Builders of small assembly, dispensing and inspection machines need a ready-made ball screw positioning table. It is a horizontal axis that carries a fixture to the same places all day. They buy it bare and fit their own NEMA 23 motor, drive and safety circuit, and must be able to change the motor on site.

The motor has a 38.1 mm pilot, four holes on a 47.14 mm square, a shaft 6.35 mm thick and 20.6 mm long, and a body up to 110 mm long and 1.5 kg. Toe clamps hold the table by its sides; their 3 mm tongues are centred 6.5 mm above its underside. Payload plates have four M6 screws on 110 x 85 mm, the 110 along the travel, and two 4 mm dowels 50 mm apart along the travel and 85 mm across. Some buyers later add home and limit sensors on M3 brackets, an encoder (two M3 screws 46 mm apart) or a brake (two M4 screws 34 mm apart). The table works indoors, in dry air with light dust.

| Target | Value |
|---|---|
| Volume | 500 a year |
| Factory cost | 650 euros at most |
| Travel | 333 mm |
| Centred payload | 122.6 kg (1,202 N) |
| Thrust | 686 N, from 1.5 N m at the motor |
| Speed, light load | 0.6 m/s, motor up to 4,000 rev/min |
| Repeatability | ±0.025 mm |
| Accuracy over the travel | 0.12 mm |
| Life at rated payload | 2,000 km |
| Length with motor | 620 mm at most |
| Width | 120 mm at most; 200 mm at the motor |
| Payload face above machine plate | 55 mm at most |
| Mass without motor | 5 kg at most |
| Protection | IP20 |

The designer's answer:

**Lead, speed and the motor's torque**

Thrust and speed pull the screw's lead in opposite directions. A 5 mm lead needs 0.6 / 0.005 = 120 rev/s, or 7,200 rev/min, which is too fast for the motor. A 20 mm lead needs 686 x 0.020 / (2π x 0.9) = 2.4 N m, which is too much torque. A 10 mm lead turns at 3,600 rev/min and needs 1.21 N m. With an estimated 0.21 N m of drag that makes 1.42 N m, so the motor can drive the screw 1:1.

The screw is 16 mm in diameter. Its root is 16.6 - 2 x 1.65 = 13.3 mm, and about 0.48 m lies between bearings. It whirls at 15.4 / (2π x 0.48²) x 5,120 x 0.0133 / 4, or about 180 rev/s, against the 60 it runs at.

A ground screw would be more accurate, but the cost aim rules it out if a rolled one will do. Class C7 allows about 0.05 mm of lead error in 300 mm, which leaves room within 0.12 mm. A stock nut's axial play of about 0.05 mm would use up the whole repeatability band. The nut is therefore ordered with oversize balls and a preload of 2% of its 6 kN rating, or 120 N.

**Where the motor goes**

Travel, carriage and ends come to 516 mm. An in-line motor adds 110 mm, plus about 40 mm for two shaft ends and a coupling: 666 mm, over the limit. A motor above would stand in the payload's way, so it lies beside the table, pointing back along it, and a belt joins the two shafts.

The centre distance must exceed 90.5 mm: 47.5 of half table, 12.5 for a sensor flag, 29 of half motor plate and 1.5 of belt slack. Two 32-tooth pulleys and a 97-tooth belt of 3 mm pitch give (97 - 32) x 3 / 2 = 97.5 mm.

Full thrust pulls 1.42 / 0.0153 = 93 N, of about 180 N that a 9 mm belt may carry. Each run is drawn to 47 N so that neither goes slack. The motor shaft then bears 94 N, so the belt is kept close: its middle is 16 mm from the motor's face and all of its width lies over the shaft.

**A low carriage under a fixed cover**

One central rail would be cheaper, but it would take an off-centre payload's roll on a rail 9 mm wide. Two size 9 rails 57 mm apart take it over six times that width, and the screw sits between them instead of above. Four long blocks, 80 mm apart along the travel, each carry 1,202 / 4 = 300 N against a rating of 2.55 kN.

IP20 asks only that a 12.5 mm probe stays out, and fingers off moving parts, so bellows or a sealing strip would add cost for nothing. A fixed cover runs the full length. The carriage passes under it as a bridge, and two wings come up outside it to a payload face at 47.5 mm. The bridge clears the cover by 1 mm.

A stock nut flange of 48 x 40 mm would hit the base's floor, 17.5 mm below the screw. The flange is trimmed to 35 x 31 mm.

**One end holds the screw, the other lets it grow**

Over 30 K an aluminium base grows about 0.17 mm more than the steel screw. Fixed at both ends, the screw would load its bearings with several kilonewtons. A back-to-back pair of 10 x 26 x 8 angular contact bearings in the drive block takes all thrust. At the idle end a 698 bearing slides in a plain bore.

The end blocks' screw holes are 4.8 mm for M4, so each block floats 0.4 mm until the ball screw has centred it. A dowel in a slot stops it turning.

**Pieces and how they are made**

A steel base would weigh nearly 5 kg alone, so the frame is aluminium. The base's section, with rail ledges and side slots, is constant. From solid bar it would start at 4.6 kg and end near 1.7 kg; at 500 a year, about 240 m of profile, extruding it in 6063-T6 serves the cost aim. Only the underside, rail seats, ends, holes and key notches are machined. The cover is extruded too.

The carriage is milled from a length of its own 6061-T6 extrusion. End blocks, bearing retainer, belt housing, guard and motor plate are milled from 6061-T6 stock, since casting or moulding tools would be spread over only 500 pieces a year and the fits would still need machining. Aluminium pieces are anodised. The bearing spacer is turned C45 steel, and the flag and the end cap are laser-cut from 1.2 mm 304 sheet, the flag bent once.

Rails, blocks, screw, bearings, locknut, pulleys, belt and bumpers are bought.

**Stops, sensors and wiring**

Four polyurethane bumpers stand in the end blocks, 1 mm beyond each end of the travel. A T-slot along each side takes M3 square nuts for sensor brackets, and the flag is fitted from the start. The idle block has the encoder and brake threads, and the screw's idle end has a 5 mm socket for a stub shaft. Until one of them is fitted, an end cap on the encoder's threads closes the bore. The bare axis has no cables of its own.

**Assembly and service**

1. Push the rails against their shoulders and screw them down from the middle outward. Press a dowel into each end of the base.
2. Build blocks, nut and screw into the carriage on the bench, with the far-side blocks slack, and add the idle bearing. Slide the group on from the end.
3. Tighten the far blocks. Notches in the base's lip let the key down to their outer screws.
4. Fit the idle block, then the drive block with its bearings and retainer, then spacer and locknut.
5. Run the carriage up to each end block before tightening it.
6. Fit belt housing, motor plate, and the screw's pulley with the belt.
7. Fit guard, end cap, flag and cover.

The motor's pulley is fixed to the motor on the bench and slides through the plate into the belt. With the guard off, slots in the belt housing let the plate slide to tension it. A motor change leaves the screw alone.

**Check against the brief**

- Travel: met, 333 mm. At either end the blocks are still 3.5 mm inside the rail ends.
- Payload: met. The wing roots see about 11 MPa, and the 3.5 mm bridge over the screw at most 601 x 14 / (87 x 3.5² / 6) = 47 MPa. 6061-T6 yields at about 240 MPa and bears about 95 in fatigue.
- Thrust: to be tested. The calculated 1.42 N m leaves 0.08 N m for belt losses, and the drag in it is an estimate. The motor's shaft needs a flat for the pulley's set screw.
- Speed: to be tested. Whirl is far off, but the nut's own speed limit needs the supplier's word.
- Repeatability: to be tested. Belt tooth play costs 0.08 x 10 / 96 = 0.008 mm.
- Accuracy: to be tested. Lead error may reach 0.055 mm over the travel, and 10 K of warming adds 0.04 mm. This test and the one for repeatability must include warm-up.
- Life: to be tested. The guides reach (2,550 / 300)³ x 50 km, about 30,000 km. The screw at constant full thrust reaches (6,000 / 806)³ x 10 km, about 4,100 km. The thrust bearings also carry the belt's 94 N sideways, so their rating must be checked for both loads together.
- Length: met, 549 mm of 620, over the end cap's screws.
- Width: met, 107.5 mm of 120 over the flag and 176.5 mm of 200 at the motor.
- Payload face: met, 47.5 mm of 55, or 54.8 mm on 7.3 mm risers, which just lift the motor plate clear.
- Mass: to be tested; the estimate is 4.5 kg.
- Interfaces: met. The motor plate has a 38.15 mm bore and threads on 47.14 mm, the wings M6 on 110 x 85 mm and dowel holes 50 x 85 mm apart, the sides 3.5 mm slots 6.5 mm up. On risers the clamps must be raised too.
- IP20: met. The side slots are 6.5 mm high, against the probe's 12.5. Through the idle block's 19 mm bore a fingertip could reach the screw's turning end 6 mm in, so the end cap is 22 mm high and overlaps the bore by at least 1.5 mm all round. An encoder or brake that takes the cap's place must cover the bore too.
- Light dust: to be tested. Rails and screw have only the cover, the blocks' end seals and the nut's wipers against it.
- Volume: to be tested with the suppliers. It takes three extrusion dies and otherwise general machining.
- Cost: not costed; quotes must be added up against the 650 euros before release. The extrusions, rolled screw, plain cover and bought guides serve it.

Weak spots still open:

- The motor plate hangs 7 mm below the base, so that end goes over an edge or the table goes on risers. The plate also stands 3.5 mm above the payload face, so a wide payload must clear it. Raising the motor would cure the first and worsen the second. Buyers must be asked how wide their payloads are.
- The belt loads the motor shaft with 94 N x 16 mm = 1.5 N m, about the limit for a light NEMA 23. The table works all day, so it needs a motor with a higher side-load rating, which no buyer has confirmed.
- The bumpers are for a bare carriage. The rated payload at 0.6 m/s brings 22 J, so the buyer has to provide limit sensors or controller limits; neither is agreed yet.
- Payload screws that reach more than 1 mm below the wings scrape the base. The manual must limit their length.
- A push of about 40 N at the cover's middle brings it down onto the carriage. The cover needs a stiffer section.

design.py (build123d, millimetres) builds the pieces and their assembly, and ends with product, the parts list, where each made piece names the folder of its shop programs. Its other words: bodies: what moves as one, the first standing still; joins: how the copies of a body hold; joints: a tree, each at 0 in the pose drawn; flexible: thin and springy; stops: copies that meet at the end of a range; couples: gears, screws, belts and cables; order: each copy with the way it comes from, and how far; show: about six seconds of the product at work; stands: false if it is held, hung or bolted down; mounted: what a wall, door or bench holds; hosted: borne by the machine named in part_of; part_of: the larger machine; in_place: wound, tied or threaded where it sits; carries: the load of its use; yearly: how many are made in a year; spec: the ratings, loads, sizes and flows of such a product; tools: tool points with their payload; unit: two parts of one bought reducer or screw. Part 1 of 2:

FILE: design.py
"""Ball screw positioning table, 95 wide, 333 travel, 10 lead, with a parallel mount for a NEMA 23 motor."""

import math

from build123d import *


# ---- Table: x from the idle end's outer face, z from the base's underside, the motor side is -y
LENGTH = 516
WIDTH = 95
HEIGHT = 47.5  # to the payload face
AXIS_Z = 22  # ball screw
TRAVEL = 333
OVERTRAVEL = 1  # from each end of the travel to its bumpers
MID_STROKE = LENGTH - 263
CARRIAGE_X = 371.5
LEAD_IN = 0.5  # chamfer of bores and spigots
EDGE_BREAK = 0.25  # of edges and the mouths of holes
HALF = WIDTH / 2

# ---- Fasteners, by thread
PITCH = {3: 0.5, 4: 0.7, 6: 1}
CLEARANCE = {3: 3.4, 4: 4.5}
COUNTERBORE = {3: 6.2, 4: 8}
RUN_OUT = 3  # pitches of tap drill beyond a blind thread
SOCKET_HEAD = {3: (5.5, 3, 2.5), 4: (7, 4, 3)}  # ISO 4762: diameter, height, key
BUTTON_HEAD = {3: (5.7, 1.65, 2), 4: (7.6, 2.2, 2.5)}  # ISO 7380
SUNK_HEAD = {4: (8.96, 2.48, 2.5)}  # ISO 10642
SET_SCREW_D, SET_SCREW_KEY, SET_SCREW_L = 4, 2, 6  # ISO 4026
LOCK_SCREW_L, LOCK_SOCKET, LOCK_TIP_D, LOCK_TIP_OUT, LOCK_TIP_IN = 4, 1.5, 1.9, 0.9, 1  # M4 with a brass tip
DOWEL_D, DOWEL_L = 4, 12  # ISO 2338 m6
DOWEL_SEAT = DOWEL_D - 0.02  # pressed into the base
DOWEL_SLOT_W, DOWEL_SLOT_L = DOWEL_D + 0.05, DOWEL_D + 1  # in the end blocks
DOWEL_DRILL = 3.8
DOWEL_DEPTH = DOWEL_L / 2 + 0.5

# ---- Guides: size 9 miniature rail with long blocks
RAIL_SPAN = 57
RAIL_DROP = 28  # payload face to rail centre
RAIL_L, RAIL_W, RAIL_H, RAIL_WAIST = 460, 9, 6.5, 7.4
RAIL_PITCH, RAIL_HOLES = 20, 23
RAIL_HOLE, RAIL_HEAD, RAIL_SINK = 3.5, 6, 3.5
RAIL_Z = HEIGHT - RAIL_DROP - RAIL_H / 2
RAIL_THREAD = 6.5
BLOCK_SPAN = 80
BLOCK_L, BLOCK_STEEL, BLOCK_W, BLOCK_H, BLOCK_GAP = 39.9, 29.9, 20, 10, 2
BLOCK_PITCH_X, BLOCK_PITCH_Y, BLOCK_THREAD = 16, 15, 3
BLOCK_PLAY = 0.05
BLOCK_SEAL = 0.8

# ---- Base
IDLE_T, DRIVE_T = 17, 18  # end blocks
BASE_L = LENGTH - IDLE_T - DRIVE_T
DRIVE_X = LENGTH - DRIVE_T
BASE_H = 37
BASE_EDGE = 0.8
DIE_R = 0.4  # least corner of an extrusion
LIP_Y, LIP_T = 36.7, 2
WALL_Y = 40
BOSS_Y, BOSS_Z = 39.5, 30.8  # the wall thickens round the upper end screws
LEDGE_Z = RAIL_Z + 1  # its inner strip is the rail's shoulder
CHANNEL_Y, FLOOR_T, CHANNEL_R = 21, 4.5, 2
SEAT_W = 10
RELIEF_Y, RELIEF_DEPTH = (20.5, 32), 0.6
SLOT_W = 3.5
CLAMP_SLOT_Z, CLAMP_SLOT_DEPTH = 6.5, 4  # for toe clamps
T_SLOT_Z = 23.7  # for sensor brackets
T_SLOT_LIP, T_SLOT_W, T_SLOT_DEPTH = 1.2, 6.4, 5.5  # a DIN 562 M3 square nut goes in edgewise anywhere along it, rolls upright and cannot spin
KEY_NOTCH_X, KEY_NOTCH_D = 260, 6  # lets a key down to the outer block screws
END_SCREWS = [(side * y, z) for y, z in ((42.8, 32.3), (35, 6.5)) for side in (-1, 1)]
END_GRIP, END_THREAD = 12, 10
END_HOLE = 4.8  # ISO 273 coarse: an end block floats 0.4 each way until the ball screw has centred it
END_DOWEL = (-40, 13)  # one at each end clocks its block

# ---- Cover
COVER_W, COVER_T, COVER_R = 73, 3, 2.5
COVER_Z = HEIGHT - 1  # top face
RIB_Y, RIB_W = 21, 5
RIB_ROOM = 7  # grooves in the carriage and the drive block
COVER_SCREW_X = (7, LENGTH - 6)
COVER_SINK_D, COVER_SINK = 6.5, 1.8
COVER_THREAD = 5.5

# ---- Carriage
CARRIAGE_L = 127
WING_W, WING_H, WING_R = 9.5, 9.5, 0.6
BRIDGE_Z = 42.5
GROOVE_Z = BASE_H - 1
NECK_Y, FOOT_Y = 36, 39
FOOT_Z = RAIL_Z + BLOCK_H
FOOT_T = 3.5  # under the heads of the block screws, which take 2.5 of the blocks' 3 of thread
KEEL_Y = (RAIL_SPAN - BLOCK_W) / 2  # the motor side's flank is the blocks' shoulder
KEEL_PLAY = 0.3  # on the other flank
KEEL_Z, KEEL_R = 5.5, 2
SHOULDER_Z = FOOT_Z - 1.5
TUNNEL_Y, TUNNEL_Z, TUNNEL_R = 14.5, 39, 6.5
WAIST_L, WAIST_Z = 40, 33  # relief between the blocks
NUT_RECESS, RECESS_Y, BOSS_L = 12, 19, 28
NUT_FACE = CARRIAGE_L / 2 - NUT_RECESS
NUT_SEAT = 28  # H7, pilots the nut
NUT_THREAD = 9.5
PAYLOAD_X, PAYLOAD_Y = 110, 85  # M6 x 1
PAYLOAD_DOWELS = [(-25, -PAYLOAD_Y / 2), (25, PAYLOAD_Y / 2)]  # 4 H7
SIDE_PAIRS, SIDE_PITCH, SIDE_THREAD = (-34, 0), 14, 6  # M3; one hole of the spare pair breaks into the dowel hole
SIDE_Z = HEIGHT - WING_H / 2

# ---- Sensor flag
FLAG_L, FLAG_T, FLAG_BEND_R, FLAG_CORNER = 22, 1.2, 1.2, 1.5
FLAG_UP, FLAG_DOWN, FLAG_REACH = 3.5, 5.7, 12.5  # from its screws, and from the wing

# ---- Ball screw 16 x 10, rolled; stations along x
SCREW_D, LEAD = 16, 10
BALL_R, BALL_CIRCLE = 1.65, 16.6
THRUST_BORE, THRUST_D, THRUST_W, THRUST_RING = 10, 26, 8, 15  # 7000 angular contact
IDLE_BORE, IDLE_D, IDLE_W, IDLE_RING = 8, 19, 6, 11.5  # 698
RING_GAP, RING_EDGE = 0.3, 0.3
IDLE_JOURNAL = IDLE_BORE + 0.005  # k5
IDLE_SEAT_X = 15  # shoulder behind the idle bearing
THRUST_X = DRIVE_X - 3  # shoulder before the pair
THRUST_END = THRUST_X + 2 * THRUST_W
THREAD_X = (19, 488)
IDLE_NECK, THRUST_NECK = 10.5, 13
CLIP_GROOVE_D, CLIP_GROOVE_W, CLIP_T = 7.6, 0.9, 0.8  # DIN 471 8 x 0.8
CLIP_B, CLIP_LUG, CLIP_LUG_W, CLIP_GAP, CLIP_HOLE = 1.5, 3.2, 2.4, 1.8, 1.2
SCREW_START = 6
SPACER_D, SPACER_L, SPACER_BORE = 14.5, 2.5, 10.05
LOCKNUT_X = THRUST_END + SPACER_L
LOCKNUT_D, LOCKNUT_L, LOCKNUT_PITCH, LOCKNUT_SLOT = 19, 8, 1, (3, 2)  # length, thread and slots
PULLEY_SEAT_X = LOCKNUT_X + LOCKNUT_L + 0.5  # the shoulder that the pulley stops on
LOCK_THREAD_X = (LOCKNUT_X - 1.5, PULLEY_SEAT_X)
SHAFT_D = 8
SHAFT_FLAT, SHAFT_FLAT_L = 0.5, 7
STUB_D, STUB_DEPTH = 5, 12  # H7 socket in the idle end: the optional brake's or encoder's stub shaft is bonded into it
NUT_D = NUT_SEAT - 0.02  # g6
NUT_L, NUT_BORE = 40, 16.2  # a stock flange of 48 x 40 would not pass between floor and cover, so this one is to order
NUT_FLANGE_W, NUT_FLANGE_H, NUT_FLANGE_T, NUT_FLANGE_R = 35, 31, 6, 4
NUT_SCREWS = (27, 23)  # across, up
NUT_WIPER_D, NUT_RETURN_D, NUT_GREASE_D = 22, 7, 3

# ---- End blocks
IDLE_BOTTOM, IDLE_TOP_CHAMFER, IDLE_BOTTOM_CHAMFER = 1.5, 2, 4.5
ENCODER_CIRCLE = 46  # two M3 for the optional encoder
BRAKE_SPAN, BRAKE_Z = 34, 6.5
OPTION_THREAD = 8
CAP_W, CAP_H, CAP_T = ENCODER_CIRCLE + 8, IDLE_D + 3, 1.2  # closes the idle bearing's bore, on the encoder's threads
DRIVE_BOTTOM, DRIVE_TOP, DRIVE_R = 0.6, 41.5, 1.5
PILOT_D, PILOT_DEPTH = 29, 1.5
STEP_D, STEP_DEPTH = 26, 2.5  # under the pilot
SHAFT_ROOM = 22  # inside the outer rings' shoulders
MOUNT_SCREWS, MOUNT_THREAD = (46, 16), 8.5  # M4; the cover screws' holes run out into the upper two, which are tapped after them
BUMPER_D, BUMPER_L, BUMPER_HOLE = 10, 20, 9.6
BUMPER_Y, BUMPER_Z = 30, 30
STOP_X = [MID_STROKE + way * (TRAVEL / 2 + OVERTRAVEL + CARRIAGE_L / 2) for way in (-1, 1)]
BUMPER_FREE = DRIVE_X - STOP_X[1]  # the length that gives
BUMPER_SEAT = BUMPER_L - BUMPER_FREE
BUMPER_ROOM, BUMPER_SINK = 12, IDLE_T + BUMPER_FREE - STOP_X[0]  # in the idle block they stand in a recess, with room to bulge
RETAINER_GAP = 0.5  # it stands off the drive block, so that its screws clamp even the narrowest pair of outer rings
RETAINER_X = DRIVE_X - RETAINER_GAP
RETAINER_W, RETAINER_T, RETAINER_R = 33, 8.5, 3.5  # square; the carriage's recess passes over it as the bumpers give
RETAINER_SCREWS, RETAINER_GRIP, RETAINER_THREAD = (23, 23), 5.5, 8  # M3, evenly round the outer ring and close to it
RETAINER_BORE, RETAINER_RELIEF = 15, 0.5  # round the screw's neck; the relief clears seal and inner ring
RETAINER_PILOT = 26.05  # over the outer ring

# ---- Parallel mount; x from the drive block's outer face, z from the screw
PLATE_W, PLATE_T, PLATE_R = 58, 5.5, 2
PLATE_SCREWS = (38, 23)  # M4
MOTOR_PILOT, MOTOR_SQUARE, MOTOR_SHAFT = 38.15, 47.14, 6.35  # NEMA 23, pilot 38.1, shaft 20.6 long
BELT_PITCH, BELT_TEETH, BELT_W, PULLEY_TEETH = 3, 97, 9, 32  # GT3
BELT_REACH = 16  # from the motor's face to the belt's middle: the whole belt lies over the shaft
BELT_X = BELT_REACH - PLATE_T
CENTRES = (BELT_TEETH - PULLEY_TEETH) * BELT_PITCH / 2
BELT_PHASE = CENTRES / 2 / BELT_PITCH % 1  # a tooth lies midway along the lower run
BELT_BACK, BELT_LAND = 0.89, 0.38  # outside and inside the pitch line
TOOTH_TIP, TOOTH_ROOT, TOOTH_H, TOOTH_R = 1.5, 2.05, 1.14, 0.85
TOOTH_PLAY = 0.02  # on each flank: both meshes together lose 0.008 at the carriage
PITCH_D = PULLEY_TEETH * BELT_PITCH / math.pi
PULLEY_OD = PITCH_D - 2 * BELT_LAND
PULLEY_HUB_D, PULLEY_HUB_L = 22, 6
PULLEY_TURN = BELT_PHASE * 360 / PULLEY_TEETH  # brings its grooves to the belt's teeth
SET_SCREW_Z = PULLEY_HUB_L / 2
PULLEY_FACE, PULLEY_FLANGE_D, PULLEY_FLANGE_T = 10, 35, 1.2  # the screw's pulley guides the belt; its hub points outward
PULLEY_L = PULLEY_HUB_L + PULLEY_FACE + 2 * PULLEY_FLANGE_T
SCREW_END = LENGTH + BELT_X + PULLEY_FACE / 2 + PULLEY_FLANGE_T + PULLEY_HUB_L
PULLEY_RECESS_D = LOCKNUT_D + 1.5  # over the locknut's end
MOTOR_PULLEY_FACE = 11  # it has no flanges, so that it slides into the belt; its hub points to the motor
MOTOR_PULLEY_X = LENGTH + BELT_X - MOTOR_PULLEY_FACE / 2 - PULLEY_HUB_L
GUARD_FAR, GUARD_NEAR, GUARD_H, GUARD_DEPTH, GUARD_R = 30, -129, 43, 30, 3
GUARD_L, GUARD_Y = GUARD_FAR - GUARD_NEAR, (GUARD_FAR + GUARD_NEAR) / 2
GUARD_END_WALL, GUARD_WALL, GUARD_BACK, GUARD_INNER_R = 3, 2.5, 1.5, 5
GUARD_SCREW_X = 6
GUARD_SCREWS = [(-1, 9), (1, 0)]  # side, height
HOUSING_T, HOUSING_FLOOR, HOUSING_RIM, HOUSING_PLAY = 18, 3, 2, 0.1
HOUSING_L = GUARD_L - 2 * GUARD_END_WALL - 2 * HOUSING_PLAY
HOUSING_H = GUARD_H - 2 * GUARD_WALL - 2 * HOUSING_PLAY
SPIGOT_D, SPIGOT_H = PILOT_D - 0.05, PILOT_DEPTH - 0.2
HUB_ROOM = 22  # round the locknut
TAKE_UP, SLACK = 0.5, 1.5  # travel of the motor plate in its slots, outward and inward
TENSION = TAKE_UP + SLACK
BAY_Y = (SLACK - TAKE_UP) / 2 - CENTRES  # the middle of that travel
OPENING_D = 31  # the motor's pulley passes through it
BAY_L, BAY_H, BAY_R = 48.5, HOUSING_H - 2 * HOUSING_RIM, 4  # round the motor's pulley and the plate screws' heads
CHANNEL_W = PULLEY_FLANGE_D + 2  # across the housing, for the screw's pulley
RACE_W = 5  # a groove for each run of the belt
RACE_Z = (BAY_H - RACE_W) / 2
END_WALLS = {-1: BAY_Y - GUARD_Y + (HOUSING_L - BAY_L) / 2, 1: GUARD_Y + (HOUSING_L - CHANNEL_W) / 2}  # tapped through for the guard's screws

LOW = (Align.CENTER, Align.CENTER, Align.MIN)
HIGH = (Align.CENTER, Align.CENTER, Align.MAX)
UP, DOWN = (0, 0, 1), (0, 0, -1)
DRIVE_WAY, IDLE_WAY = (1, 0, 0), (-1, 0, 0)
FAR_WAY, NEAR_WAY = (0, 1, 0), (0, -1, 0)


# ---- Patterns
def four(size, centre=(0, 0)):
    """The corners of a rectangle."""
    return [(centre[0] + u * size[0] / 2, centre[1] + v * size[1] / 2) for u in (-1, 1) for v in (-1, 1)]


RAIL_YS = (-RAIL_SPAN / 2, RAIL_SPAN / 2)
RAIL_SCREWS = [(MID_STROKE + (k - (RAIL_HOLES - 1) / 2) * RAIL_PITCH, y) for y in RAIL_YS for k in range(RAIL_HOLES)]
SEAT_YS = [side * (RAIL_SPAN + SEAT_W - RAIL_W) / 2 for side in (-1, 1)]  # each rail lies against its inner shoulder
KEY_NOTCHES = four((BLOCK_PITCH_X, RAIL_SPAN + BLOCK_PITCH_Y), (KEY_NOTCH_X, 0))
BLOCKS = four((BLOCK_SPAN, RAIL_SPAN))
BLOCK_SCREWS = [hole for block in BLOCKS for hole in four((BLOCK_PITCH_X, BLOCK_PITCH_Y), block)]
COVER_SCREWS = [(x, y) for x in COVER_SCREW_X for y in (-RIB_Y, RIB_Y)]
SIDE_HOLES = [x + way * SIDE_PITCH / 2 for x in SIDE_PAIRS for way in (-1, 1)]
BUMPERS = [(-BUMPER_Y, BUMPER_Z), (BUMPER_Y, BUMPER_Z)]
ENCODER_HOLES = [(-ENCODER_CIRCLE / 2, AXIS_Z), (ENCODER_CIRCLE / 2, AXIS_Z)]
BRAKE_HOLES = [(-BRAKE_SPAN / 2, BRAKE_Z), (BRAKE_SPAN / 2, BRAKE_Z)]
ON_AXIS = (0, AXIS_Z)


# ---- Features
def facing(way, points):
    """Places on a face that looks that way."""
    return Locations(*[Plane(origin=point, z_dir=way).location for point in points])


def on_end(way, x, points):
    return facing(way, [(x, y, z) for y, z in points])


def on_top(z, points):
    return facing(UP, [(x, y, z) for x, y in points])


def bore(d, depth, lead_in=0):
    Cylinder(d / 2, depth, align=HIGH, mode=Mode.SUBTRACT)
    if lead_in:
        Cone(d / 2, d / 2 + lead_in, lead_in, align=HIGH, mode=Mode.SUBTRACT)


def tapped(d, depth):
    """A blind thread and the tap drill beyond it."""
    bore(d, depth)
    bore(d - PITCH[d], depth + RUN_OUT * PITCH[d])


def dowel_slot(x):
    with BuildSketch(Plane.YZ.offset(x)) as slot:
        with Locations(END_DOWEL):
            SlotOverall(DOWEL_SLOT_L, DOWEL_SLOT_W)
    return slot.sketch


def counterbored(d, thickness, grip, hole=None):
    bore(hole or CLEARANCE[d], thickness)
    bore(COUNTERBORE[d], thickness - grip)


def both_sides(half):
    """A symmetric outline from its right half: corners (y, z, radius), anticlockwise."""
    return half + [(-y, z, r) for y, z, r in reversed(half)]


def section(corners, x=0):
    """An outline across the table, with its corners rounded."""
    with BuildSketch(Plane.YZ.offset(x)) as outline:
        Polygon(*[corner[:2] for corner in corners], align=None)
        for radius in sorted({r for _, _, r in corners if r}):
            fillet([outline.vertices().sort_by_distance((y, z))[0] for y, z, r in corners if r == radius], radius)
    return outline.sketch


# ---- Outlines; stock is left on the faces that are milled after extrusion
def base_outline(stock=0):
    clamp_low, clamp_high = CLAMP_SLOT_Z - SLOT_W / 2, CLAMP_SLOT_Z + SLOT_W / 2
    mouth_low, mouth_high = T_SLOT_Z - SLOT_W / 2, T_SLOT_Z + SLOT_W / 2
    room_low, room_high = T_SLOT_Z - T_SLOT_W / 2, T_SLOT_Z + T_SLOT_W / 2
    clamp_y, lip_y, room_y = HALF - CLAMP_SLOT_DEPTH, HALF - T_SLOT_LIP, HALF - T_SLOT_DEPTH
    return both_sides([
        (RELIEF_Y[0], -stock, 0), (RELIEF_Y[0] + RELIEF_DEPTH, RELIEF_DEPTH, 0), (RELIEF_Y[1] - RELIEF_DEPTH, RELIEF_DEPTH, 0), (RELIEF_Y[1], -stock, 0),
        (HALF, -stock, DIE_R), (HALF, clamp_low, DIE_R), (clamp_y, clamp_low, DIE_R), (clamp_y, clamp_high, DIE_R), (HALF, clamp_high, DIE_R),
        (HALF, mouth_low, DIE_R), (lip_y, mouth_low, DIE_R), (lip_y, room_low, DIE_R), (room_y, room_low, DIE_R),
        (room_y, room_high, DIE_R), (lip_y, room_high, DIE_R), (lip_y, mouth_high, DIE_R), (HALF, mouth_high, DIE_R),
        (HALF, BASE_H, BASE_EDGE), (LIP_Y, BASE_H, DIE_R), (LIP_Y, BASE_H - LIP_T, DIE_R), (BOSS_Y, BASE_H - LIP_T, BASE_EDGE),
        (BOSS_Y, BOSS_Z + WALL_Y - BOSS_Y, DIE_R), (WALL_Y, BOSS_Z, DIE_R), (WALL_Y, LEDGE_Z, DIE_R), (CHANNEL_Y, LEDGE_Z, DIE_R), (CHANNEL_Y, FLOOR_T, CHANNEL_R),
    ])


def cover_outline():
    under, inner, outer = COVER_Z - COVER_T, RIB_Y - RIB_W / 2, RIB_Y + RIB_W / 2
    return both_sides([
        (inner, under, DIE_R), (inner, BASE_H, DIE_R), (outer, BASE_H, DIE_R), (outer, under, DIE_R),
        (COVER_W / 2, under, DIE_R), (COVER_W / 2, COVER_Z, COVER_R),
    ])


def carriage_outline(stock=0):
    wing_y, wing_z, inner, outer = HALF - WING_W, HEIGHT - WING_H, RIB_Y - RIB_ROOM / 2, RIB_Y + RIB_ROOM / 2
    return both_sides([
        (KEEL_Y + stock, KEEL_Z, KEEL_R), (KEEL_Y + stock, FOOT_Z - stock, 0), (FOOT_Y, FOOT_Z - stock, DIE_R), (FOOT_Y, FOOT_Z + FOOT_T, DIE_R),
        (NECK_Y, FOOT_Z + FOOT_T, DIE_R), (NECK_Y, wing_z, DIE_R), (HALF, wing_z, DIE_R),
        (HALF, HEIGHT + stock, WING_R), (wing_y, HEIGHT + stock, DIE_R), (wing_y, BRIDGE_Z, DIE_R),
        (outer, BRIDGE_Z, DIE_R), (outer, GROOVE_Z, DIE_R), (inner, GROOVE_Z, DIE_R), (inner, BRIDGE_Z, DIE_R),
    ])


def idle_outline():
    return both_sides([
        (HALF - IDLE_BOTTOM_CHAMFER, IDLE_BOTTOM, 0), (HALF, IDLE_BOTTOM + IDLE_BOTTOM_CHAMFER, 0),
        (HALF, BASE_H - IDLE_TOP_CHAMFER, 0), (HALF - IDLE_TOP_CHAMFER, BASE_H, 0),
    ])


def drive_outline():
    return both_sides([(HALF, DRIVE_BOTTOM, DRIVE_R), (HALF, DRIVE_TOP, DRIVE_R)])


def retainer_outline():
    return both_sides([(RETAINER_W / 2, AXIS_Z + way * RETAINER_W / 2, RETAINER_R) for way in (-1, 1)])


# ---- Made pieces
def make_base():
    """Extruded channel that carries the rails; x = 0 at its idle end."""
    with BuildPart() as base:
        extrude(section(base_outline()), amount=BASE_L, dir=DRIVE_WAY)
        with on_top(RAIL_Z, [(BASE_L / 2, y) for y in SEAT_YS]):
            Box(BASE_L, SEAT_W, LEDGE_Z - RAIL_Z, align=LOW, mode=Mode.SUBTRACT)
        with on_top(RAIL_Z, [(x - IDLE_T, y) for x, y in RAIL_SCREWS]):
            tapped(3, RAIL_THREAD)
        with on_top(BASE_H, [(x - IDLE_T, y) for x, y in KEY_NOTCHES]):
            bore(KEY_NOTCH_D, LIP_T + BASE_EDGE)
        for way, x in ((IDLE_WAY, 0), (DRIVE_WAY, BASE_L)):
            with on_end(way, x, END_SCREWS):
                tapped(4, END_THREAD)
            with on_end(way, x, [END_DOWEL]):
                bore(DOWEL_SEAT, DOWEL_DEPTH)
    return base.part


def make_cover():
    """Extruded hard cover; its ribs stand on the end blocks."""
    with BuildPart() as cover:
        extrude(section(cover_outline()), amount=LENGTH, dir=DRIVE_WAY)
        with on_top(COVER_Z, COVER_SCREWS):
            bore(CLEARANCE[3], COVER_Z - BASE_H)
            bore(COVER_SINK_D, COVER_SINK)
    return cover.part


def make_carriage():
    """Bridge under the cover with two payload wings, and the nut's boss below; x = 0 at its middle."""
    end, boss_x = CARRIAGE_L / 2, NUT_FACE - BOSS_L
    from_idle = (Align.MIN, Align.CENTER, Align.MAX)
    with BuildPart() as carriage:
        extrude(section(carriage_outline(), -end), amount=CARRIAGE_L, dir=DRIVE_WAY)
        with Locations((-end, 0, SHOULDER_Z)):  # the keel stays only as the nut's boss
            Box(end + boss_x, WIDTH, HEIGHT, align=from_idle, mode=Mode.SUBTRACT)
        with Locations((0, KEEL_Y, FOOT_Z)):  # the far blocks float
            Box(CARRIAGE_L, 2 * KEEL_PLAY, HEIGHT, align=HIGH, mode=Mode.SUBTRACT)
        with Locations((-end, 0, TUNNEL_Z)):  # tunnel over the screw
            Box(end - WAIST_L / 2, 2 * TUNNEL_Y, HEIGHT, align=from_idle, mode=Mode.SUBTRACT)
        with BuildSketch(Plane.XY.offset(TUNNEL_Z)):
            with Locations((boss_x, 0)):
                RectangleRounded(CARRIAGE_L / 2, 2 * TUNNEL_Y, TUNNEL_R, align=(Align.MAX, Align.CENTER))
        extrude(amount=-HEIGHT, mode=Mode.SUBTRACT)
        with Locations((0, 0, WAIST_Z)):
            Box(WAIST_L, WIDTH, HEIGHT, align=HIGH, mode=Mode.SUBTRACT)
        with Locations((NUT_FACE, 0, HEIGHT)):  # recess for the nut's flange
            Box(NUT_RECESS, 2 * RECESS_Y, HEIGHT, align=from_idle, mode=Mode.SUBTRACT)
        with on_end(DRIVE_WAY, NUT_FACE, [ON_AXIS]):
            bore(NUT_SEAT, BOSS_L + TUNNEL_R, LEAD_IN)
        with on_end(DRIVE_WAY, NUT_FACE, four(NUT_SCREWS, ON_AXIS)):
            tapped(4, NUT_THREAD)
        with on_top(HEIGHT, BLOCK_SCREWS):
            counterbored(3, HEIGHT - FOOT_Z, FOOT_T)
        with on_top(HEIGHT, four((PAYLOAD_X, PAYLOAD_Y))):
            bore(6, WING_H, EDGE_BREAK)
        with on_top(HEIGHT, PAYLOAD_DOWELS):
            bore(DOWEL_D, WING_H, EDGE_BREAK)
        with facing(NEAR_WAY, [(x, -HALF, SIDE_Z) for x in SIDE_HOLES]):
            tapped(3, SIDE_THREAD)
    return carriage.part


def make_idle_block():
    """Holds the floating bearing and two bumpers; x = 0 at its outer face."""
    with BuildPart() as block:
        extrude(section(idle_outline()), amount=IDLE_T, dir=DRIVE_WAY)
        with on_end(IDLE_WAY, 0, END_SCREWS):
            counterbored(4, IDLE_T, END_GRIP, END_HOLE)
        with on_end(IDLE_WAY, 0, ENCODER_HOLES):
            tapped(3, OPTION_THREAD)
        with on_end(IDLE_WAY, 0, BRAKE_HOLES):
            tapped(4, OPTION_THREAD)
        with on_end(DRIVE_WAY, IDLE_T, [ON_AXIS]):
            bore(IDLE_D, IDLE_T, LEAD_IN)
        extrude(dowel_slot(IDLE_T), amount=-DOWEL_DEPTH, mode=Mode.SUBTRACT)
        with on_end(DRIVE_WAY, IDLE_T, BUMPERS):
            bore(BUMPER_ROOM, BUMPER_SINK)
        with on_end(DRIVE_WAY, IDLE_T - BUMPER_SINK, BUMPERS):
            bore(BUMPER_HOLE, BUMPER_SEAT, LEAD_IN)
        with on_top(BASE_H, COVER_SCREWS[:2]):
            tapped(3, COVER_THREAD)
    return block.part


def make_end_cap():
    """Keeps fingers off the screw's idle end until an encoder or a brake takes its place; x = 0 on the idle block's outer face."""
    with BuildPart() as cap:
        with BuildSketch(Plane.YZ):
            with Locations(ON_AXIS):
                SlotOverall(CAP_W, CAP_H)
            with Locations(*ENCODER_HOLES):
                Circle(CLEARANCE[3] / 2, mode=Mode.SUBTRACT)
        extrude(amount=-CAP_T)
    return cap.part


def make_drive_block():
    """Holds the thrust bearings and two bumpers, and takes the motor mount; x = 0 at its inner face."""
    with BuildPart() as block:
        extrude(section(drive_outline()), amount=DRIVE_T, dir=DRIVE_WAY)
        with on_top(BASE_H, [(DRIVE_T / 2, -RIB_Y), (DRIVE_T / 2, RIB_Y)]):  # notches for the cover's ribs
            Box(DRIVE_T, RIB_ROOM, DRIVE_TOP - BASE_H, align=LOW, mode=Mode.SUBTRACT)
        with on_end(IDLE_WAY, 0, [ON_AXIS]):
            bore(THRUST_D, THRUST_END - DRIVE_X, LEAD_IN)
            bore(SHAFT_ROOM, DRIVE_T)
        with on_end(IDLE_WAY, 0, four(RETAINER_SCREWS, ON_AXIS)):
            tapped(3, RETAINER_THREAD)
        extrude(dowel_slot(0), amount=DOWEL_DEPTH, mode=Mode.SUBTRACT)
        with on_end(IDLE_WAY, 0, BUMPERS):
            bore(BUMPER_HOLE, BUMPER_SEAT, LEAD_IN)
        with on_end(DRIVE_WAY, DRIVE_T, [ON_AXIS]):
            bore(PILOT_D, PILOT_DEPTH, RING_EDGE)
            bore(STEP_D, STEP_DEPTH)
        with on_end(DRIVE_WAY, DRIVE_T, END_SCREWS):
            counterbored(4, DRIVE_T, END_GRIP, END_HOLE)
        with on_end(DRIVE_WAY, DRIVE_T, four(MOUNT_SCREWS, ON_AXIS)):
            tapped(4, MOUNT_THREAD)
        with on_top(BASE_H, [(x - DRIVE_X, y) for x, y in COVER_SCREWS[2:]]):
            tapped(3, COVER_THREAD)
    return block.part


def make_retainer():
    """Clamps the thrust bearings' outer rings; x = 0 on the face toward the drive block"""
    with BuildPart() as retainer:
        extrude(section(retainer_outline()), amount=RETAINER_T, dir=IDLE_WAY)
        with on_end(DRIVE_WAY, 0, [ON_AXIS]):
            bore(RETAINER_PILOT, RETAINER_X - THRUST_X, RING_EDGE)
            bore(SHAFT_ROOM, RETAINER_X - THRUST_X + RETAINER_RELIEF)
            bore(RETAINER_BORE, RETAINER_T)
        with on_end(IDLE_WAY, -RETAINER_T, four(RETAINER_SCREWS, ON_AXIS)):
            counterbored(3, RETAINER_T, RETAINER_GRIP)
    return retainer.part


def make_spacer():
    """Between the locknut and the inner rings"""
    with BuildPart() as spacer:
        Cylinder(SPACER_D / 2, SPACER_L, align=LOW)
        Hole(SPACER_BORE / 2)
        chamfer(spacer.edges().filter_by(GeomType.CIRCLE), RING_EDGE)
    return spacer.part


def make_belt_housing():
    """The tray that joins drive block and motor plate, with the belt sunk into its back; the origin is on the screw, on the drive block's face."""
    with BuildPart() as housing:
        with BuildSketch(Plane.YZ):
            with Locations((GUARD_Y, 0)):
                RectangleRounded(HOUSING_L, HOUSING_H, GUARD_INNER_R)
        extrude(amount=HOUSING_T)
        with on_end(IDLE_WAY, 0, [(0, 0)]):
            Cylinder(SPIGOT_D / 2, SPIGOT_H, align=LOW)
        chamfer(housing.edges().sort_by(Axis.X)[0], RING_EDGE)
        with BuildSketch(Plane.YZ.offset(HOUSING_T)):  # room for pulleys and belt; two rims and the rib between the runs stay
            Rectangle(CHANNEL_W, HOUSING_H)
            with Locations((BAY_Y, 0)):
                RectangleRounded(BAY_L, BAY_H, BAY_R)
            with Locations((BAY_Y / 2, -RACE_Z), (BAY_Y / 2, RACE_Z)):
                Rectangle(-BAY_Y, RACE_W)
        extrude(amount=HOUSING_FLOOR - HOUSING_T, mode=Mode.SUBTRACT)
        with BuildSketch(Plane.YZ.offset(HOUSING_T)):
            Circle(HUB_ROOM / 2)
            with Locations(*four(MOUNT_SCREWS)):
                Circle(CLEARANCE[4] / 2)
            with Locations((BAY_Y, 0)):
                SlotCenterToCenter(TENSION, OPENING_D)
            with Locations(*four(PLATE_SCREWS, (BAY_Y, 0))):  # slots to tension the belt
                SlotCenterToCenter(TENSION, CLEARANCE[4])
        extrude(amount=-HOUSING_T - SPIGOT_H, mode=Mode.SUBTRACT)
        for side, z in GUARD_SCREWS:
            with facing((0, side, 0), [(GUARD_SCREW_X, GUARD_Y + side * HOUSING_L / 2, z)]):
                bore(4, END_WALLS[side])
    return housing.part


def make_belt_guard():
    """A cap that slips over the belt housing, up to the drive block and the motor plate; the same origin."""
    inside_l, inside_h = GUARD_L - 2 * GUARD_END_WALL, GUARD_H - 2 * GUARD_WALL
    head_d = SUNK_HEAD[4][0]
    with BuildPart() as guard:
        with BuildSketch(Plane.YZ):
            with Locations((GUARD_Y, 0)):
                RectangleRounded(GUARD_L, GUARD_H, GUARD_R)
        extrude(amount=GUARD_DEPTH)
        with BuildSketch(Plane.YZ):
            with Locations((GUARD_Y, 0)):
                RectangleRounded(inside_l, inside_h, GUARD_INNER_R)
        extrude(amount=GUARD_DEPTH - GUARD_BACK, mode=Mode.SUBTRACT)
        chamfer(guard.faces().sort_by(Axis.X)[0].inner_wires()[0].edges(), RING_EDGE)
        for side, z in GUARD_SCREWS:
            with facing((0, side, 0), [(GUARD_SCREW_X, GUARD_Y + side * GUARD_L / 2, z)]):
                bore(CLEARANCE[4], GUARD_END_WALL, (head_d - CLEARANCE[4]) / 2)
    return guard.part


def make_motor_plate():
    """NEMA 23 face; the origin is on the motor's axis, on the belt housing."""
    with BuildPart() as plate:
        with BuildSketch(Plane.YZ):
            RectangleRounded(PLATE_W, PLATE_W, PLATE_R)
        extrude(amount=-PLATE_T)
        with on_end(IDLE_WAY, -PLATE_T, [(0, 0)]):
            bore(MOTOR_PILOT, PLATE_T, RING_EDGE)
        with on_end(IDLE_WAY, -PLATE_T, four((MOTOR_SQUARE, MOTOR_SQUARE)) + four(PLATE_SCREWS)):
            bore(4, PLATE_T, EDGE_BREAK)
    return plate.part


def make_flag():
    """Trips the optional home and limit sensors; the origin is on the wing, between its screws."""
    with BuildPart() as flag:
        extrude(section([
            (0, FLAG_UP, 0), (-FLAG_T, FLAG_UP, 0), (-FLAG_T, FLAG_T - FLAG_DOWN, FLAG_BEND_R),
            (-FLAG_REACH, FLAG_T - FLAG_DOWN, 0), (-FLAG_REACH, -FLAG_DOWN, 0), (0, -FLAG_DOWN, FLAG_BEND_R + FLAG_T),
        ]), amount=FLAG_L / 2, both=True)
        fillet(flag.edges().filter_by(Axis.Y).group_by(Axis.Z)[-1], FLAG_CORNER)
        with facing(NEAR_WAY, [(way * SIDE_PITCH / 2, -FLAG_T, 0) for way in (-1, 1)]):
            bore(CLEARANCE[3], FLAG_T)
    return flag.part


# ---- Bought pieces
def rail_section(play, x):
    w, waist, h = RAIL_W / 2 + play, RAIL_WAIST / 2 + play, RAIL_H
    return section(both_sides([(w, -play, 0), (w, 0.45 * h + play, 0), (waist, 0.58 * h + play, 0), (waist, 0.68 * h - play, 0), (w, 0.8 * h - play, 0), (w, h + play, 0.3)]), x)


def make_rail():
    with BuildPart() as rail:
        extrude(rail_section(0, -RAIL_L / 2), amount=RAIL_L, dir=DRIVE_WAY)
        with Locations((0, 0, RAIL_H)):
            with GridLocations(RAIL_PITCH, 1, RAIL_HOLES, 1):
                CounterBoreHole(RAIL_HOLE / 2, RAIL_HEAD / 2, RAIL_SINK)
    return rail.part


def make_guide_block():
    with BuildPart() as block:
        with Locations((0, 0, BLOCK_GAP)):  # steel body, turnaround caps, end seals
            for length, less in ((BLOCK_STEEL, 0), (BLOCK_L - 2 * BLOCK_SEAL, 0.3), (BLOCK_L, 0.6)):
                Box(length, BLOCK_W - 2 * less, BLOCK_H - BLOCK_GAP - less, align=LOW)
        extrude(rail_section(BLOCK_PLAY, -BLOCK_L / 2), amount=BLOCK_L, dir=DRIVE_WAY, mode=Mode.SUBTRACT)
        with on_top(BLOCK_H, four((BLOCK_PITCH_X, BLOCK_PITCH_Y))):
            bore(3, BLOCK_THREAD)
    return block.part


def make_ball_screw():
    """Along z, with the table's stations."""
    groove_x = IDLE_SEAT_X - IDLE_W
    steps = [
        (SCREW_START, IDLE_BORE), (groove_x - CLIP_GROOVE_W, CLIP_GROOVE_D), (groove_x, IDLE_JOURNAL), (IDLE_SEAT_X, IDLE_NECK), (THREAD_X[0], SCREW_D),
        (THREAD_X[1], THRUST_NECK), (THRUST_X, THRUST_BORE), (LOCK_THREAD_X[1], SHAFT_D), (SCREW_END, 0),
    ]
    with BuildPart() as turn:
        with BuildLine():
            Helix(LEAD, LEAD, BALL_CIRCLE / 2)
        with BuildSketch(Plane.XZ):
            with Locations((BALL_CIRCLE / 2, 0)):
                Circle(BALL_R)
        sweep(is_frenet=True)
    with BuildPart() as screw:
        for (start, d), (end, _) in zip(steps, steps[1:]):
            with Locations((0, 0, start)):
                Cylinder(d / 2, end - start, rotation=(0, 0, 90), align=LOW)
        ends = screw.edges().filter_by(GeomType.CIRCLE).sort_by(Axis.Z)
        chamfer([ends[0], ends[-1]], LEAD_IN)
        with Locations(*[(0, 0, z) for z in range(THREAD_X[0] - LEAD // 2, THREAD_X[1], LEAD)]):
            add(turn.part, mode=Mode.SUBTRACT)
        with facing(DOWN, [(0, 0, SCREW_START)]):
            bore(STUB_D, STUB_DEPTH, RING_EDGE)
        with Locations((0, 0, SCREW_END)):  # flats for the pulley's set screws
            with PolarLocations(SHAFT_D / 2, 2, start_angle=90 - PULLEY_TURN, angular_range=180):
                Box(2 * SHAFT_FLAT, SHAFT_D, SHAFT_FLAT_L, align=HIGH, mode=Mode.SUBTRACT)
    return screw.part


def make_ball_nut():
    """Along z; the flange seats on z = 0."""
    body = NUT_L - NUT_FLANGE_T
    with BuildPart() as nut:
        Cylinder(NUT_D / 2, body, align=HIGH)
        chamfer(nut.edges().filter_by(GeomType.CIRCLE).sort_by(Axis.Z)[0], LEAD_IN)
        with BuildSketch():
            RectangleRounded(NUT_FLANGE_H, NUT_FLANGE_W, NUT_FLANGE_R)
            with Locations(*four(NUT_SCREWS[::-1])):
                Circle(CLEARANCE[4] / 2, mode=Mode.SUBTRACT)
        extrude(amount=NUT_FLANGE_T)
        Hole(NUT_BORE / 2)
        with Locations((0, 0, NUT_FLANGE_T), (0, 0, -body)):  # wipers
            Cylinder(NUT_WIPER_D / 2, 2 * LEAD_IN, mode=Mode.SUBTRACT)
        for way, z in ((1, (LEAD - body) / 2), (-1, (-LEAD - body) / 2)):  # ball returns
            with facing((0, way, 0), [(0, way * NUT_D / 2, z)]):
                bore(NUT_RETURN_D, 1)
        with facing(IDLE_WAY, [(-NUT_FLANGE_H / 2, 0, NUT_FLANGE_T / 2)]):  # grease port
            bore(NUT_GREASE_D, NUT_FLANGE_T)
    return nut.part


def inner_ring(shaft, outside, width):
    with BuildPart() as ring:
        Cylinder(outside / 2, width, align=LOW)
        Hole(shaft / 2)
        chamfer(ring.edges().filter_by(GeomType.CIRCLE).sort_by(SortBy.RADIUS)[:2], RING_EDGE)
    return ring.part


def outer_ring(inner, outside, width):
    """With its balls and seals, which stand back from the faces."""
    with BuildPart() as ring:
        Cylinder(outside / 2, width, align=LOW)
        chamfer(ring.edges().filter_by(GeomType.CIRCLE), RING_EDGE)
        Hole(inner / 2 + BLOCK_PLAY)
        with Locations((0, 0, 0), (0, 0, width)):
            Cylinder((inner + 2 * outside) / 6, 2 * RING_GAP, mode=Mode.SUBTRACT)
    return ring.part


def make_thrust_inner():
    return inner_ring(THRUST_BORE, THRUST_RING, THRUST_W)


def make_thrust_outer():
    return outer_ring(THRUST_RING, THRUST_D, THRUST_W)


def make_idle_inner():
    return inner_ring(IDLE_BORE, IDLE_RING, IDLE_W)


def make_idle_outer():
    return outer_ring(IDLE_RING, IDLE_D, IDLE_W)


def make_circlip():
    inner, across = CLIP_GROOVE_D / 2, (CLIP_GAP + CLIP_LUG_W) / 2
    down = math.sqrt((inner + CLIP_LUG - CLIP_HOLE) ** 2 - across**2)
    with BuildPart() as clip:
        with BuildSketch():
            with Locations((0, 0.2 * CLIP_B)):  # it thins toward its lugs
                Circle(inner + 0.8 * CLIP_B)
            with Locations((-across, -0.6 * inner), (across, -0.6 * inner)):
                Rectangle(CLIP_LUG_W, inner + CLIP_LUG, align=(Align.CENTER, Align.MAX))
            Circle(inner + CLIP_LUG, mode=Mode.INTERSECT)
            Circle(inner, mode=Mode.SUBTRACT)
            Rectangle(CLIP_GAP, inner + 2 * CLIP_LUG, align=(Align.CENTER, Align.MAX), mode=Mode.SUBTRACT)
            with Locations((-across, -down), (across, -down)):
                Circle(CLIP_HOLE / 2, mode=Mode.SUBTRACT)
        extrude(amount=CLIP_T)
    return clip.part


def make_locknut():
    slot_w, slot_depth = LOCKNUT_SLOT
    with BuildPart() as nut:
        Cylinder(LOCKNUT_D / 2, LOCKNUT_L, align=LOW)
        chamfer(nut.edges().filter_by(GeomType.CIRCLE), LEAD_IN)
        Hole(THRUST_BORE / 2)
        with PolarLocations(LOCKNUT_D / 2, 4, start_angle=45):
            Box(2 * slot_depth, slot_w, LOCKNUT_L, align=LOW, mode=Mode.SUBTRACT)
        with facing(IDLE_WAY, [(-LOCKNUT_D / 2, 0, LOCKNUT_L / 2)]):
            bore(SET_SCREW_D, LOCKNUT_D / 2)
    return nut.part


def tooth(play=0):
    """A tooth of the belt, or with play a pulley's groove; x points outward from the belt's land."""
    tip, root = TOOTH_TIP / 2 + play, TOOTH_ROOT / 2 + play
    with BuildSketch() as form:
        Polygon((RING_EDGE, root), (-TOOTH_H - play, tip), (-TOOTH_H - play, -tip), (RING_EDGE, -root), align=None)
        fillet(form.vertices().sort_by(Axis.X)[:2], TOOTH_R + play)
    return form.sketch


def pulley(shaft, start, face):
    """Hub and teeth, along z from the hub's end; the teeth begin at start."""
    groove = tooth(TOOTH_PLAY)
    with BuildPart() as wheel:
        Cylinder(PULLEY_HUB_D / 2, start, align=LOW)
        with BuildSketch(Plane.XY.offset(start)):
            Circle(PULLEY_OD / 2)
            with PolarLocations(PULLEY_OD / 2, PULLEY_TEETH):
                add(groove, mode=Mode.SUBTRACT)
        extrude(amount=face)
        Hole(shaft / 2)
        for x, y in ((1, 0), (0, 1)):
            with facing((x, y, 0), [(x * PULLEY_HUB_D / 2, y * PULLEY_HUB_D / 2, SET_SCREW_Z)]):
                bore(SET_SCREW_D + 0.06, PULLEY_HUB_D / 2)
    return wheel.part


def make_screw_pulley():
    with BuildPart() as wheel:
        with Locations((0, 0, PULLEY_HUB_L), (0, 0, PULLEY_L - PULLEY_FLANGE_T)):
            Cylinder(PULLEY_FLANGE_D / 2, PULLEY_FLANGE_T, align=LOW)
        Hole(SHAFT_D / 2)
        add(pulley(SHAFT_D, PULLEY_HUB_L + PULLEY_FLANGE_T, PULLEY_FACE))
        with on_top(PULLEY_L, [(0, 0)]):  # the recess's floor stops on the screw's shoulder
            bore(PULLEY_RECESS_D, PULLEY_L - (SCREW_END - PULLEY_SEAT_X))
    return wheel.part


def make_motor_pulley():
    return pulley(MOTOR_SHAFT, PULLEY_HUB_L, MOTOR_PULLEY_FACE)


def belt_place(s):
    """The place on the belt's land that lies s along the pitch line, from where the lower run leaves the screw's pulley; its x points outward."""
    second, s = divmod(s, CENTRES + math.pi * PITCH_D / 2)
    turn = math.degrees(max(s - CENTRES, 0) / (PITCH_D / 2))
    return Pos(second * CENTRES) * Rot(0, 0, 180 * second) * Pos(min(s, CENTRES)) * Rot(0, 0, 90 - turn) * Pos(PULLEY_OD / 2)


def make_belt():
    """In the XY plane, round the origin and x = CENTRES."""
    form = tooth()
    with BuildPart() as belt:
        with BuildSketch():
            with Locations((CENTRES / 2, 0)):
                SlotCenterToCenter(CENTRES, PITCH_D + 2 * BELT_BACK)
                SlotCenterToCenter(CENTRES, PULLEY_OD, mode=Mode.SUBTRACT)
            with Locations(*[belt_place((k + BELT_PHASE) * BELT_PITCH) for k in range(BELT_TEETH)]):
                add(form)
        extrude(amount=BELT_W / 2, both=True)
    return belt.part


def make_bumper():
    with BuildPart() as bumper:
        Cylinder(BUMPER_D / 2, BUMPER_L, align=LOW)
        chamfer(bumper.edges().filter_by(GeomType.CIRCLE), LEAD_IN)
    return bumper.part


def make_dowel():
    with BuildPart() as dowel:
        Cylinder(DOWEL_D / 2, DOWEL_L, align=LOW)
        chamfer(dowel.edges().filter_by(GeomType.CIRCLE), 0.1 * DOWEL_D)
    return dowel.part


def shank(d, length):
    with BuildPart() as rod:
        Cylinder(d / 2, length, align=HIGH)
        chamfer(rod.edges().filter_by(GeomType.CIRCLE).sort_by(Axis.Z)[0], 0.12 * d)
    return rod.part


def hexagon(key, z):
    with BuildSketch(Plane.XY.offset(z)) as socket:
        RegularPolygon(key / 2, 6, major_radius=False)
    return socket.sketch


def make_socket_screw(d, length):
    head_d, head_h, key = SOCKET_HEAD[d]
    with BuildPart() as screw:
        Cylinder(head_d / 2, head_h, align=LOW)
        chamfer(screw.edges().sort_by(Axis.Z)[-1], 0.1 * d)
        add(shank(d, length))
        extrude(hexagon(key, head_h), amount=-0.55 * head_h, mode=Mode.SUBTRACT)
    return screw.part


def make_button_screw(d, length):
    head_d, head_h, key = BUTTON_HEAD[d]
    with BuildPart() as screw:
        with BuildSketch(Plane.XZ):
            with BuildLine():
                Polyline((0.62 * key, head_h), (0, head_h), (0, 0), (head_d / 2, 0), (head_d / 2, 0.15 * head_h))
                RadiusArc((head_d / 2, 0.15 * head_h), (0.62 * key, head_h), -0.55 * head_d)
            make_face()
        revolve(axis=Axis.Z)
        add(shank(d, length))
        extrude(hexagon(key, head_h), amount=-0.6 * head_h, mode=Mode.SUBTRACT)
    return screw.part


def make_sunk_screw(d, length):
    head_d, head_h, key = SUNK_HEAD[d]
    with BuildPart() as screw:
        Cone(d / 2, head_d / 2, head_h, align=HIGH)
        add(shank(d, length))
        extrude(hexagon(key, 0), amount=-0.7 * head_h, mode=Mode.SUBTRACT)
    return screw.part


def make_set_screw(d, length):
    with BuildPart() as screw:
        add(shank(d, length))
        extrude(hexagon(SET_SCREW_KEY, 0), amount=-0.4 * length, mode=Mode.SUBTRACT)
    return screw.part

def make_locking_screw():
    """Its brass tip's end is on z = 0."""
    with BuildPart() as screw:
        with Locations((0, 0, LOCK_TIP_OUT)):
            Cylinder(SET_SCREW_D / 2, LOCK_SCREW_L - LOCK_TIP_OUT, align=LOW)
        chamfer(screw.edges().filter_by(GeomType.CIRCLE), 0.6 * PITCH[SET_SCREW_D])
        with facing(DOWN, [(0, 0, LOCK_TIP_OUT)]):
            bore(LOCK_TIP_D, LOCK_TIP_IN)
        extrude(hexagon(SET_SCREW_KEY, LOCK_SCREW_L), amount=-LOCK_SOCKET, mode=Mode.SUBTRACT)
    return screw.part


def make_brass_tip():
    with BuildPart() as tip:
        Cylinder(LOCK_TIP_D / 2, LOCK_TIP_OUT + LOCK_TIP_IN, align=LOW)
        chamfer(tip.edges().sort_by(Axis.Z)[0], 0.08 * LOCK_TIP_D)
    return tip.part


# ---- Places: the motor plate reaches below the base, which stands that far above the floor
def spot(x, y=0, z=0):
    return (x, y, z + PLATE_W / 2 - AXIS_Z)


def upright(x, y=0, z=0):
    return Location(spot(x, y, z))


def to_drive(x, y=0, z=AXIS_Z):
    return Location(spot(x, y, z), (0, 90, 0))


def to_idle(x, y=0, z=AXIS_Z):
    return Location(spot(x, y, z), (0, -90, 0))


def to_side(side, x, y, z):
    return Location(spot(x, y, z), (-90 * side, 0, 0))


def in_hub(radius):
    """A pulley's two set screws, with their sockets at that radius."""
    return [Location((radius, 0, SET_SCREW_Z), (0, 90, 0)), Location((0, radius, SET_SCREW_Z), (-90, 0, 0))]


SCREW_PULLEY = to_idle(SCREW_END) * Rot(0, 0, PULLEY_TURN)
MOTOR_PULLEY = to_drive(MOTOR_PULLEY_X, -CENTRES) * Rot(0, 0, 90 + PULLEY_TURN)
SET_SCREWS = [wheel * place for wheel, seat in ((SCREW_PULLEY, SHAFT_D / 2 - SHAFT_FLAT), (MOTOR_PULLEY, MOTOR_SHAFT / 2)) for place in in_hub(seat + SET_SCREW_L)]
LOCK_PLACE = upright(LOCKNUT_X + LOCKNUT_L / 2, 0, AXIS_Z + THRUST_BORE / 2)

if __name__ == "__main__":
    rail, guide_block, bumper, dowel = make_rail(), make_guide_block(), make_bumper(), make_dowel()
    thrust_inner, thrust_outer = make_thrust_inner(), make_thrust_outer()
    rail_screw, block_screw, retainer_screw = make_socket_screw(3, 8), make_socket_screw(3, 6), make_socket_screw(3, 12)
    end_screw, nut_screw, mount_screw = make_socket_screw(4, 20), make_socket_screw(4, 14), make_socket_screw(4, 25)
    cover_screw, flag_screw, plate_screw = make_button_screw(3, 12), make_button_screw(3, 6), make_button_screw(4, 8)
    guard_screw, set_screw, cap_screw = make_sunk_screw(4, 8), make_set_screw(SET_SCREW_D, SET_SCREW_L), make_button_screw(3, 6)
    assembly = Compound(children=[
        upright(IDLE_T) * make_base(),  # Base-1
        *[upright(MID_STROKE, y, RAIL_Z) * rail for y in RAIL_YS],  # Guide rail
        *[upright(x, y, RAIL_Z + RAIL_H - RAIL_SINK) * rail_screw for x, y in RAIL_SCREWS],  # Rail screw
        *[to_drive(x - DOWEL_L / 2, *END_DOWEL) * dowel for x in (IDLE_T, DRIVE_X)],  # Dowel
        upright(0) * make_idle_block(),  # Idle end block-1
        upright(0) * make_end_cap(),  # End cap-1
        *[to_idle(-CAP_T, y, z) * cap_screw for y, z in ENCODER_HOLES],  # End cap screw
        upright(DRIVE_X) * make_drive_block(),  # Drive end block-1
        *[to_idle(IDLE_T - END_GRIP, y, z) * end_screw for y, z in END_SCREWS],  # End screw
        *[to_drive(DRIVE_X + END_GRIP, y, z) * end_screw for y, z in END_SCREWS],  # End screw
        upright(RETAINER_X) * make_retainer(),  # Bearing retainer-1
        *[to_idle(RETAINER_X - RETAINER_GRIP, y, z) * retainer_screw for y, z in four(RETAINER_SCREWS, ON_AXIS)],  # Retainer screw
        *[to_drive(x, y, z) * bumper for x in (STOP_X[0] - BUMPER_L, STOP_X[1]) for y, z in BUMPERS],  # Bumper
        upright(0) * make_cover(),  # Cover-1
        *[upright(x, y, COVER_Z - COVER_SINK) * cover_screw for x, y in COVER_SCREWS],  # Cover screw
        upright(CARRIAGE_X) * make_carriage(),  # Carriage-1
        *[upright(CARRIAGE_X + x, y, RAIL_Z) * guide_block for x, y in BLOCKS],  # Guide block
        *[upright(CARRIAGE_X + x, y, FOOT_Z + FOOT_T) * block_screw for x, y in BLOCK_SCREWS],  # Block screw
        to_drive(CARRIAGE_X + NUT_FACE) * make_ball_nut(),  # Ball nut-1
        *[to_drive(CARRIAGE_X + NUT_FACE + NUT_FLANGE_T, y, z) * nut_screw for y, z in four(NUT_SCREWS, ON_AXIS)],  # Nut screw
        upright(CARRIAGE_X, -HALF, SIDE_Z) * make_flag(),  # Sensor flag-1
        *[to_side(-1, CARRIAGE_X + x, -HALF - FLAG_T, SIDE_Z) * flag_screw for x in SIDE_HOLES[2:]],  # Flag screw
        to_drive(0) * make_ball_screw(),  # Ball screw-1
        to_drive(IDLE_SEAT_X - IDLE_W) * make_idle_inner(),  # Idle bearing inner ring-1
        to_drive(IDLE_SEAT_X - IDLE_W) * make_idle_outer(),  # Idle bearing outer ring-1
        to_drive(IDLE_SEAT_X - IDLE_W - CLIP_T) * make_circlip(),  # Circlip-1
        *[to_drive(THRUST_X + k * THRUST_W) * thrust_inner for k in range(2)],  # Thrust bearing inner ring
        *[to_drive(THRUST_X + k * THRUST_W) * thrust_outer for k in range(2)],  # Thrust bearing outer ring
        to_drive(THRUST_END) * make_spacer(),  # Bearing spacer-1
        to_drive(LOCKNUT_X) * make_locknut(),  # Locknut-1
        LOCK_PLACE * make_locking_screw(),  # Locking screw-1
        LOCK_PLACE * make_brass_tip(),  # Brass tip-1
        upright(LENGTH, 0, AXIS_Z) * make_belt_housing(),  # Belt housing-1
        *[to_drive(LENGTH + HOUSING_T, y, z) * mount_screw for y, z in four(MOUNT_SCREWS, ON_AXIS)],  # Housing screw
        upright(LENGTH, -CENTRES, AXIS_Z) * make_motor_plate(),  # Motor plate-1
        *[to_drive(LENGTH + HOUSING_FLOOR, y, z) * plate_screw for y, z in four(PLATE_SCREWS, (-CENTRES, AXIS_Z))],  # Plate screw
        SCREW_PULLEY * make_screw_pulley(),  # Screw pulley-1
        MOTOR_PULLEY * make_motor_pulley(),  # Motor pulley-1
        *[place * set_screw for place in SET_SCREWS],  # Set screw
        Plane(spot(LENGTH + BELT_X, 0, AXIS_Z), x_dir=NEAR_WAY, z_dir=DRIVE_WAY).location * make_belt(),  # Belt-1
        upright(LENGTH, 0, AXIS_Z) * make_belt_guard(),  # Belt guard-1
        *[to_side(side, LENGTH + GUARD_SCREW_X, GUARD_Y + side * GUARD_L / 2, AXIS_Z + z) * guard_screw for side, z in GUARD_SCREWS],  # Guard screw
    ])


def copies(name, first, last):
    return [f"{name}-{k}" for k in range(first, last + 1)]


def put(names, way, travel):
    return {"put": names, "from": way, "travel": travel}


def thread(male, d, pitch, start, end):
    return {"male": male, "d": d, "pitch": pitch, "from": start, "to": end}


def turned(travel):
    """Degrees at the motor shaft for that travel."""
    return travel * 360 / LEAD


def hub_steps(first):
    """A pulley's two set screws go in along their holes."""
    return [put([f"Set screw-{k}"], tuple(SET_SCREWS[k - 1].z_axis.direction), 15) for k in (first, first + 1)]


def hub_threads(shaft):
    ends = lambda x, y: [[x * d / 2, y * d / 2, SET_SCREW_Z] for d in (shaft, PULLEY_HUB_D)]
    return [thread(False, SET_SCREW_D, PITCH[SET_SCREW_D], *ends(x, y)) for x, y in ((1, 0), (0, 1))]


CLEAR, BLACK = "anodised aluminium", "black anodised aluminium"
BALL_SCREW = f"ball screw and nut {SCREW_D} x {LEAD}, rolled C7, thread {THREAD_X[1] - THREAD_X[0]} long, ends and short nut with trimmed flange to order, preloaded 2% by oversize balls, no axial play, 6 kN"
THRUST_BEARING = "angular contact ball bearing 7000, 10 x 26 x 8, sealed, matched back to back"
LOCKING_SCREW = "set screw with brass tip M4 x 4, socket 2"
STROKE = [STOP_X[0] + CARRIAGE_L / 2 - CARRIAGE_X, STOP_X[1] - CARRIAGE_L / 2 - CARRIAGE_X]

# The table is sold as a bare axis: motor, drive, supply, stop button and the optional sensors are the customer's, so it has no cables or boards.
product = {
    "name": "Ball screw linear stage, 333 mm travel, parallel NEMA 23 mount",
    "yearly": 500,
    "pieces": {
        "Base": {"folder": "base", "material": "aluminium 6063-T6", "finish": CLEAR},
        "Cover": {"folder": "cover", "material": "aluminium 6063-T6", "finish": CLEAR},
        "Carriage": {"folder": "carriage", "material": "aluminium 6061-T6", "finish": BLACK},
        "Idle end block": {"folder": "idle_block", "material": "aluminium 6061-T6", "finish": BLACK},
        "Drive end block": {"folder": "drive_block", "material": "aluminium 6061-T6", "finish": BLACK},
        "Bearing retainer": {"folder": "retainer", "material": "aluminium 6061-T6", "finish": BLACK},
        "Bearing spacer": {"folder": "spacer", "material": "steel C45", "finish": "blackened steel"},
        "Belt housing": {"folder": "belt_housing", "material": "aluminium 6061-T6", "finish": BLACK},
        "Belt guard": {"folder": "belt_guard", "material": "aluminium 6061-T6", "finish": BLACK},
        "Motor plate": {"folder": "motor_plate", "material": "aluminium 6061-T6", "finish": BLACK},
        "Sensor flag": {"folder": "flag", "material": "stainless steel 304", "finish": "stainless steel"},
        "End cap": {"folder": "end_cap", "material": "stainless steel 304", "finish": "stainless steel"},
        "Guide rail": {"bought": f"profile rail miniature 9, {RAIL_L} long", "material": "bearing steel", "finish": "ground steel", "grams": 175},
        "Guide block": {"bought": "profile rail carriage miniature 9, long, recirculating balls, 2.55 kN", "material": "bearing steel", "finish": "ground steel", "grams": 26,
                        "threads": [thread(False, 3, PITCH[3], [x, y, BLOCK_H], [x, y, BLOCK_H - BLOCK_THREAD]) for x, y in four((BLOCK_PITCH_X, BLOCK_PITCH_Y))]},
        "Ball screw": {"bought": BALL_SCREW, "material": "bearing steel", "finish": "bright steel", "grams": 720,
                       "threads": [thread(True, THRUST_BORE, LOCKNUT_PITCH, [0, 0, LOCK_THREAD_X[1]], [0, 0, LOCK_THREAD_X[0]])]},
        "Ball nut": {"bought": BALL_SCREW, "material": "bearing steel", "finish": "grey steel", "grams": 130},
        "Thrust bearing inner ring": {"bought": THRUST_BEARING, "material": "bearing steel", "finish": "ground steel", "grams": 6},
        "Thrust bearing outer ring": {"bought": THRUST_BEARING, "material": "bearing steel", "finish": "ground steel", "grams": 13},
        "Idle bearing inner ring": {"bought": "BEARING 698"},
        "Idle bearing outer ring": {"bought": "BEARING 698"},
        "Circlip": {"bought": "shaft circlip DIN 471 8 x 0.8, groove 7.6 x 0.9", "material": "spring steel", "finish": "blackened spring steel", "grams": 0.24, "flexible": True},
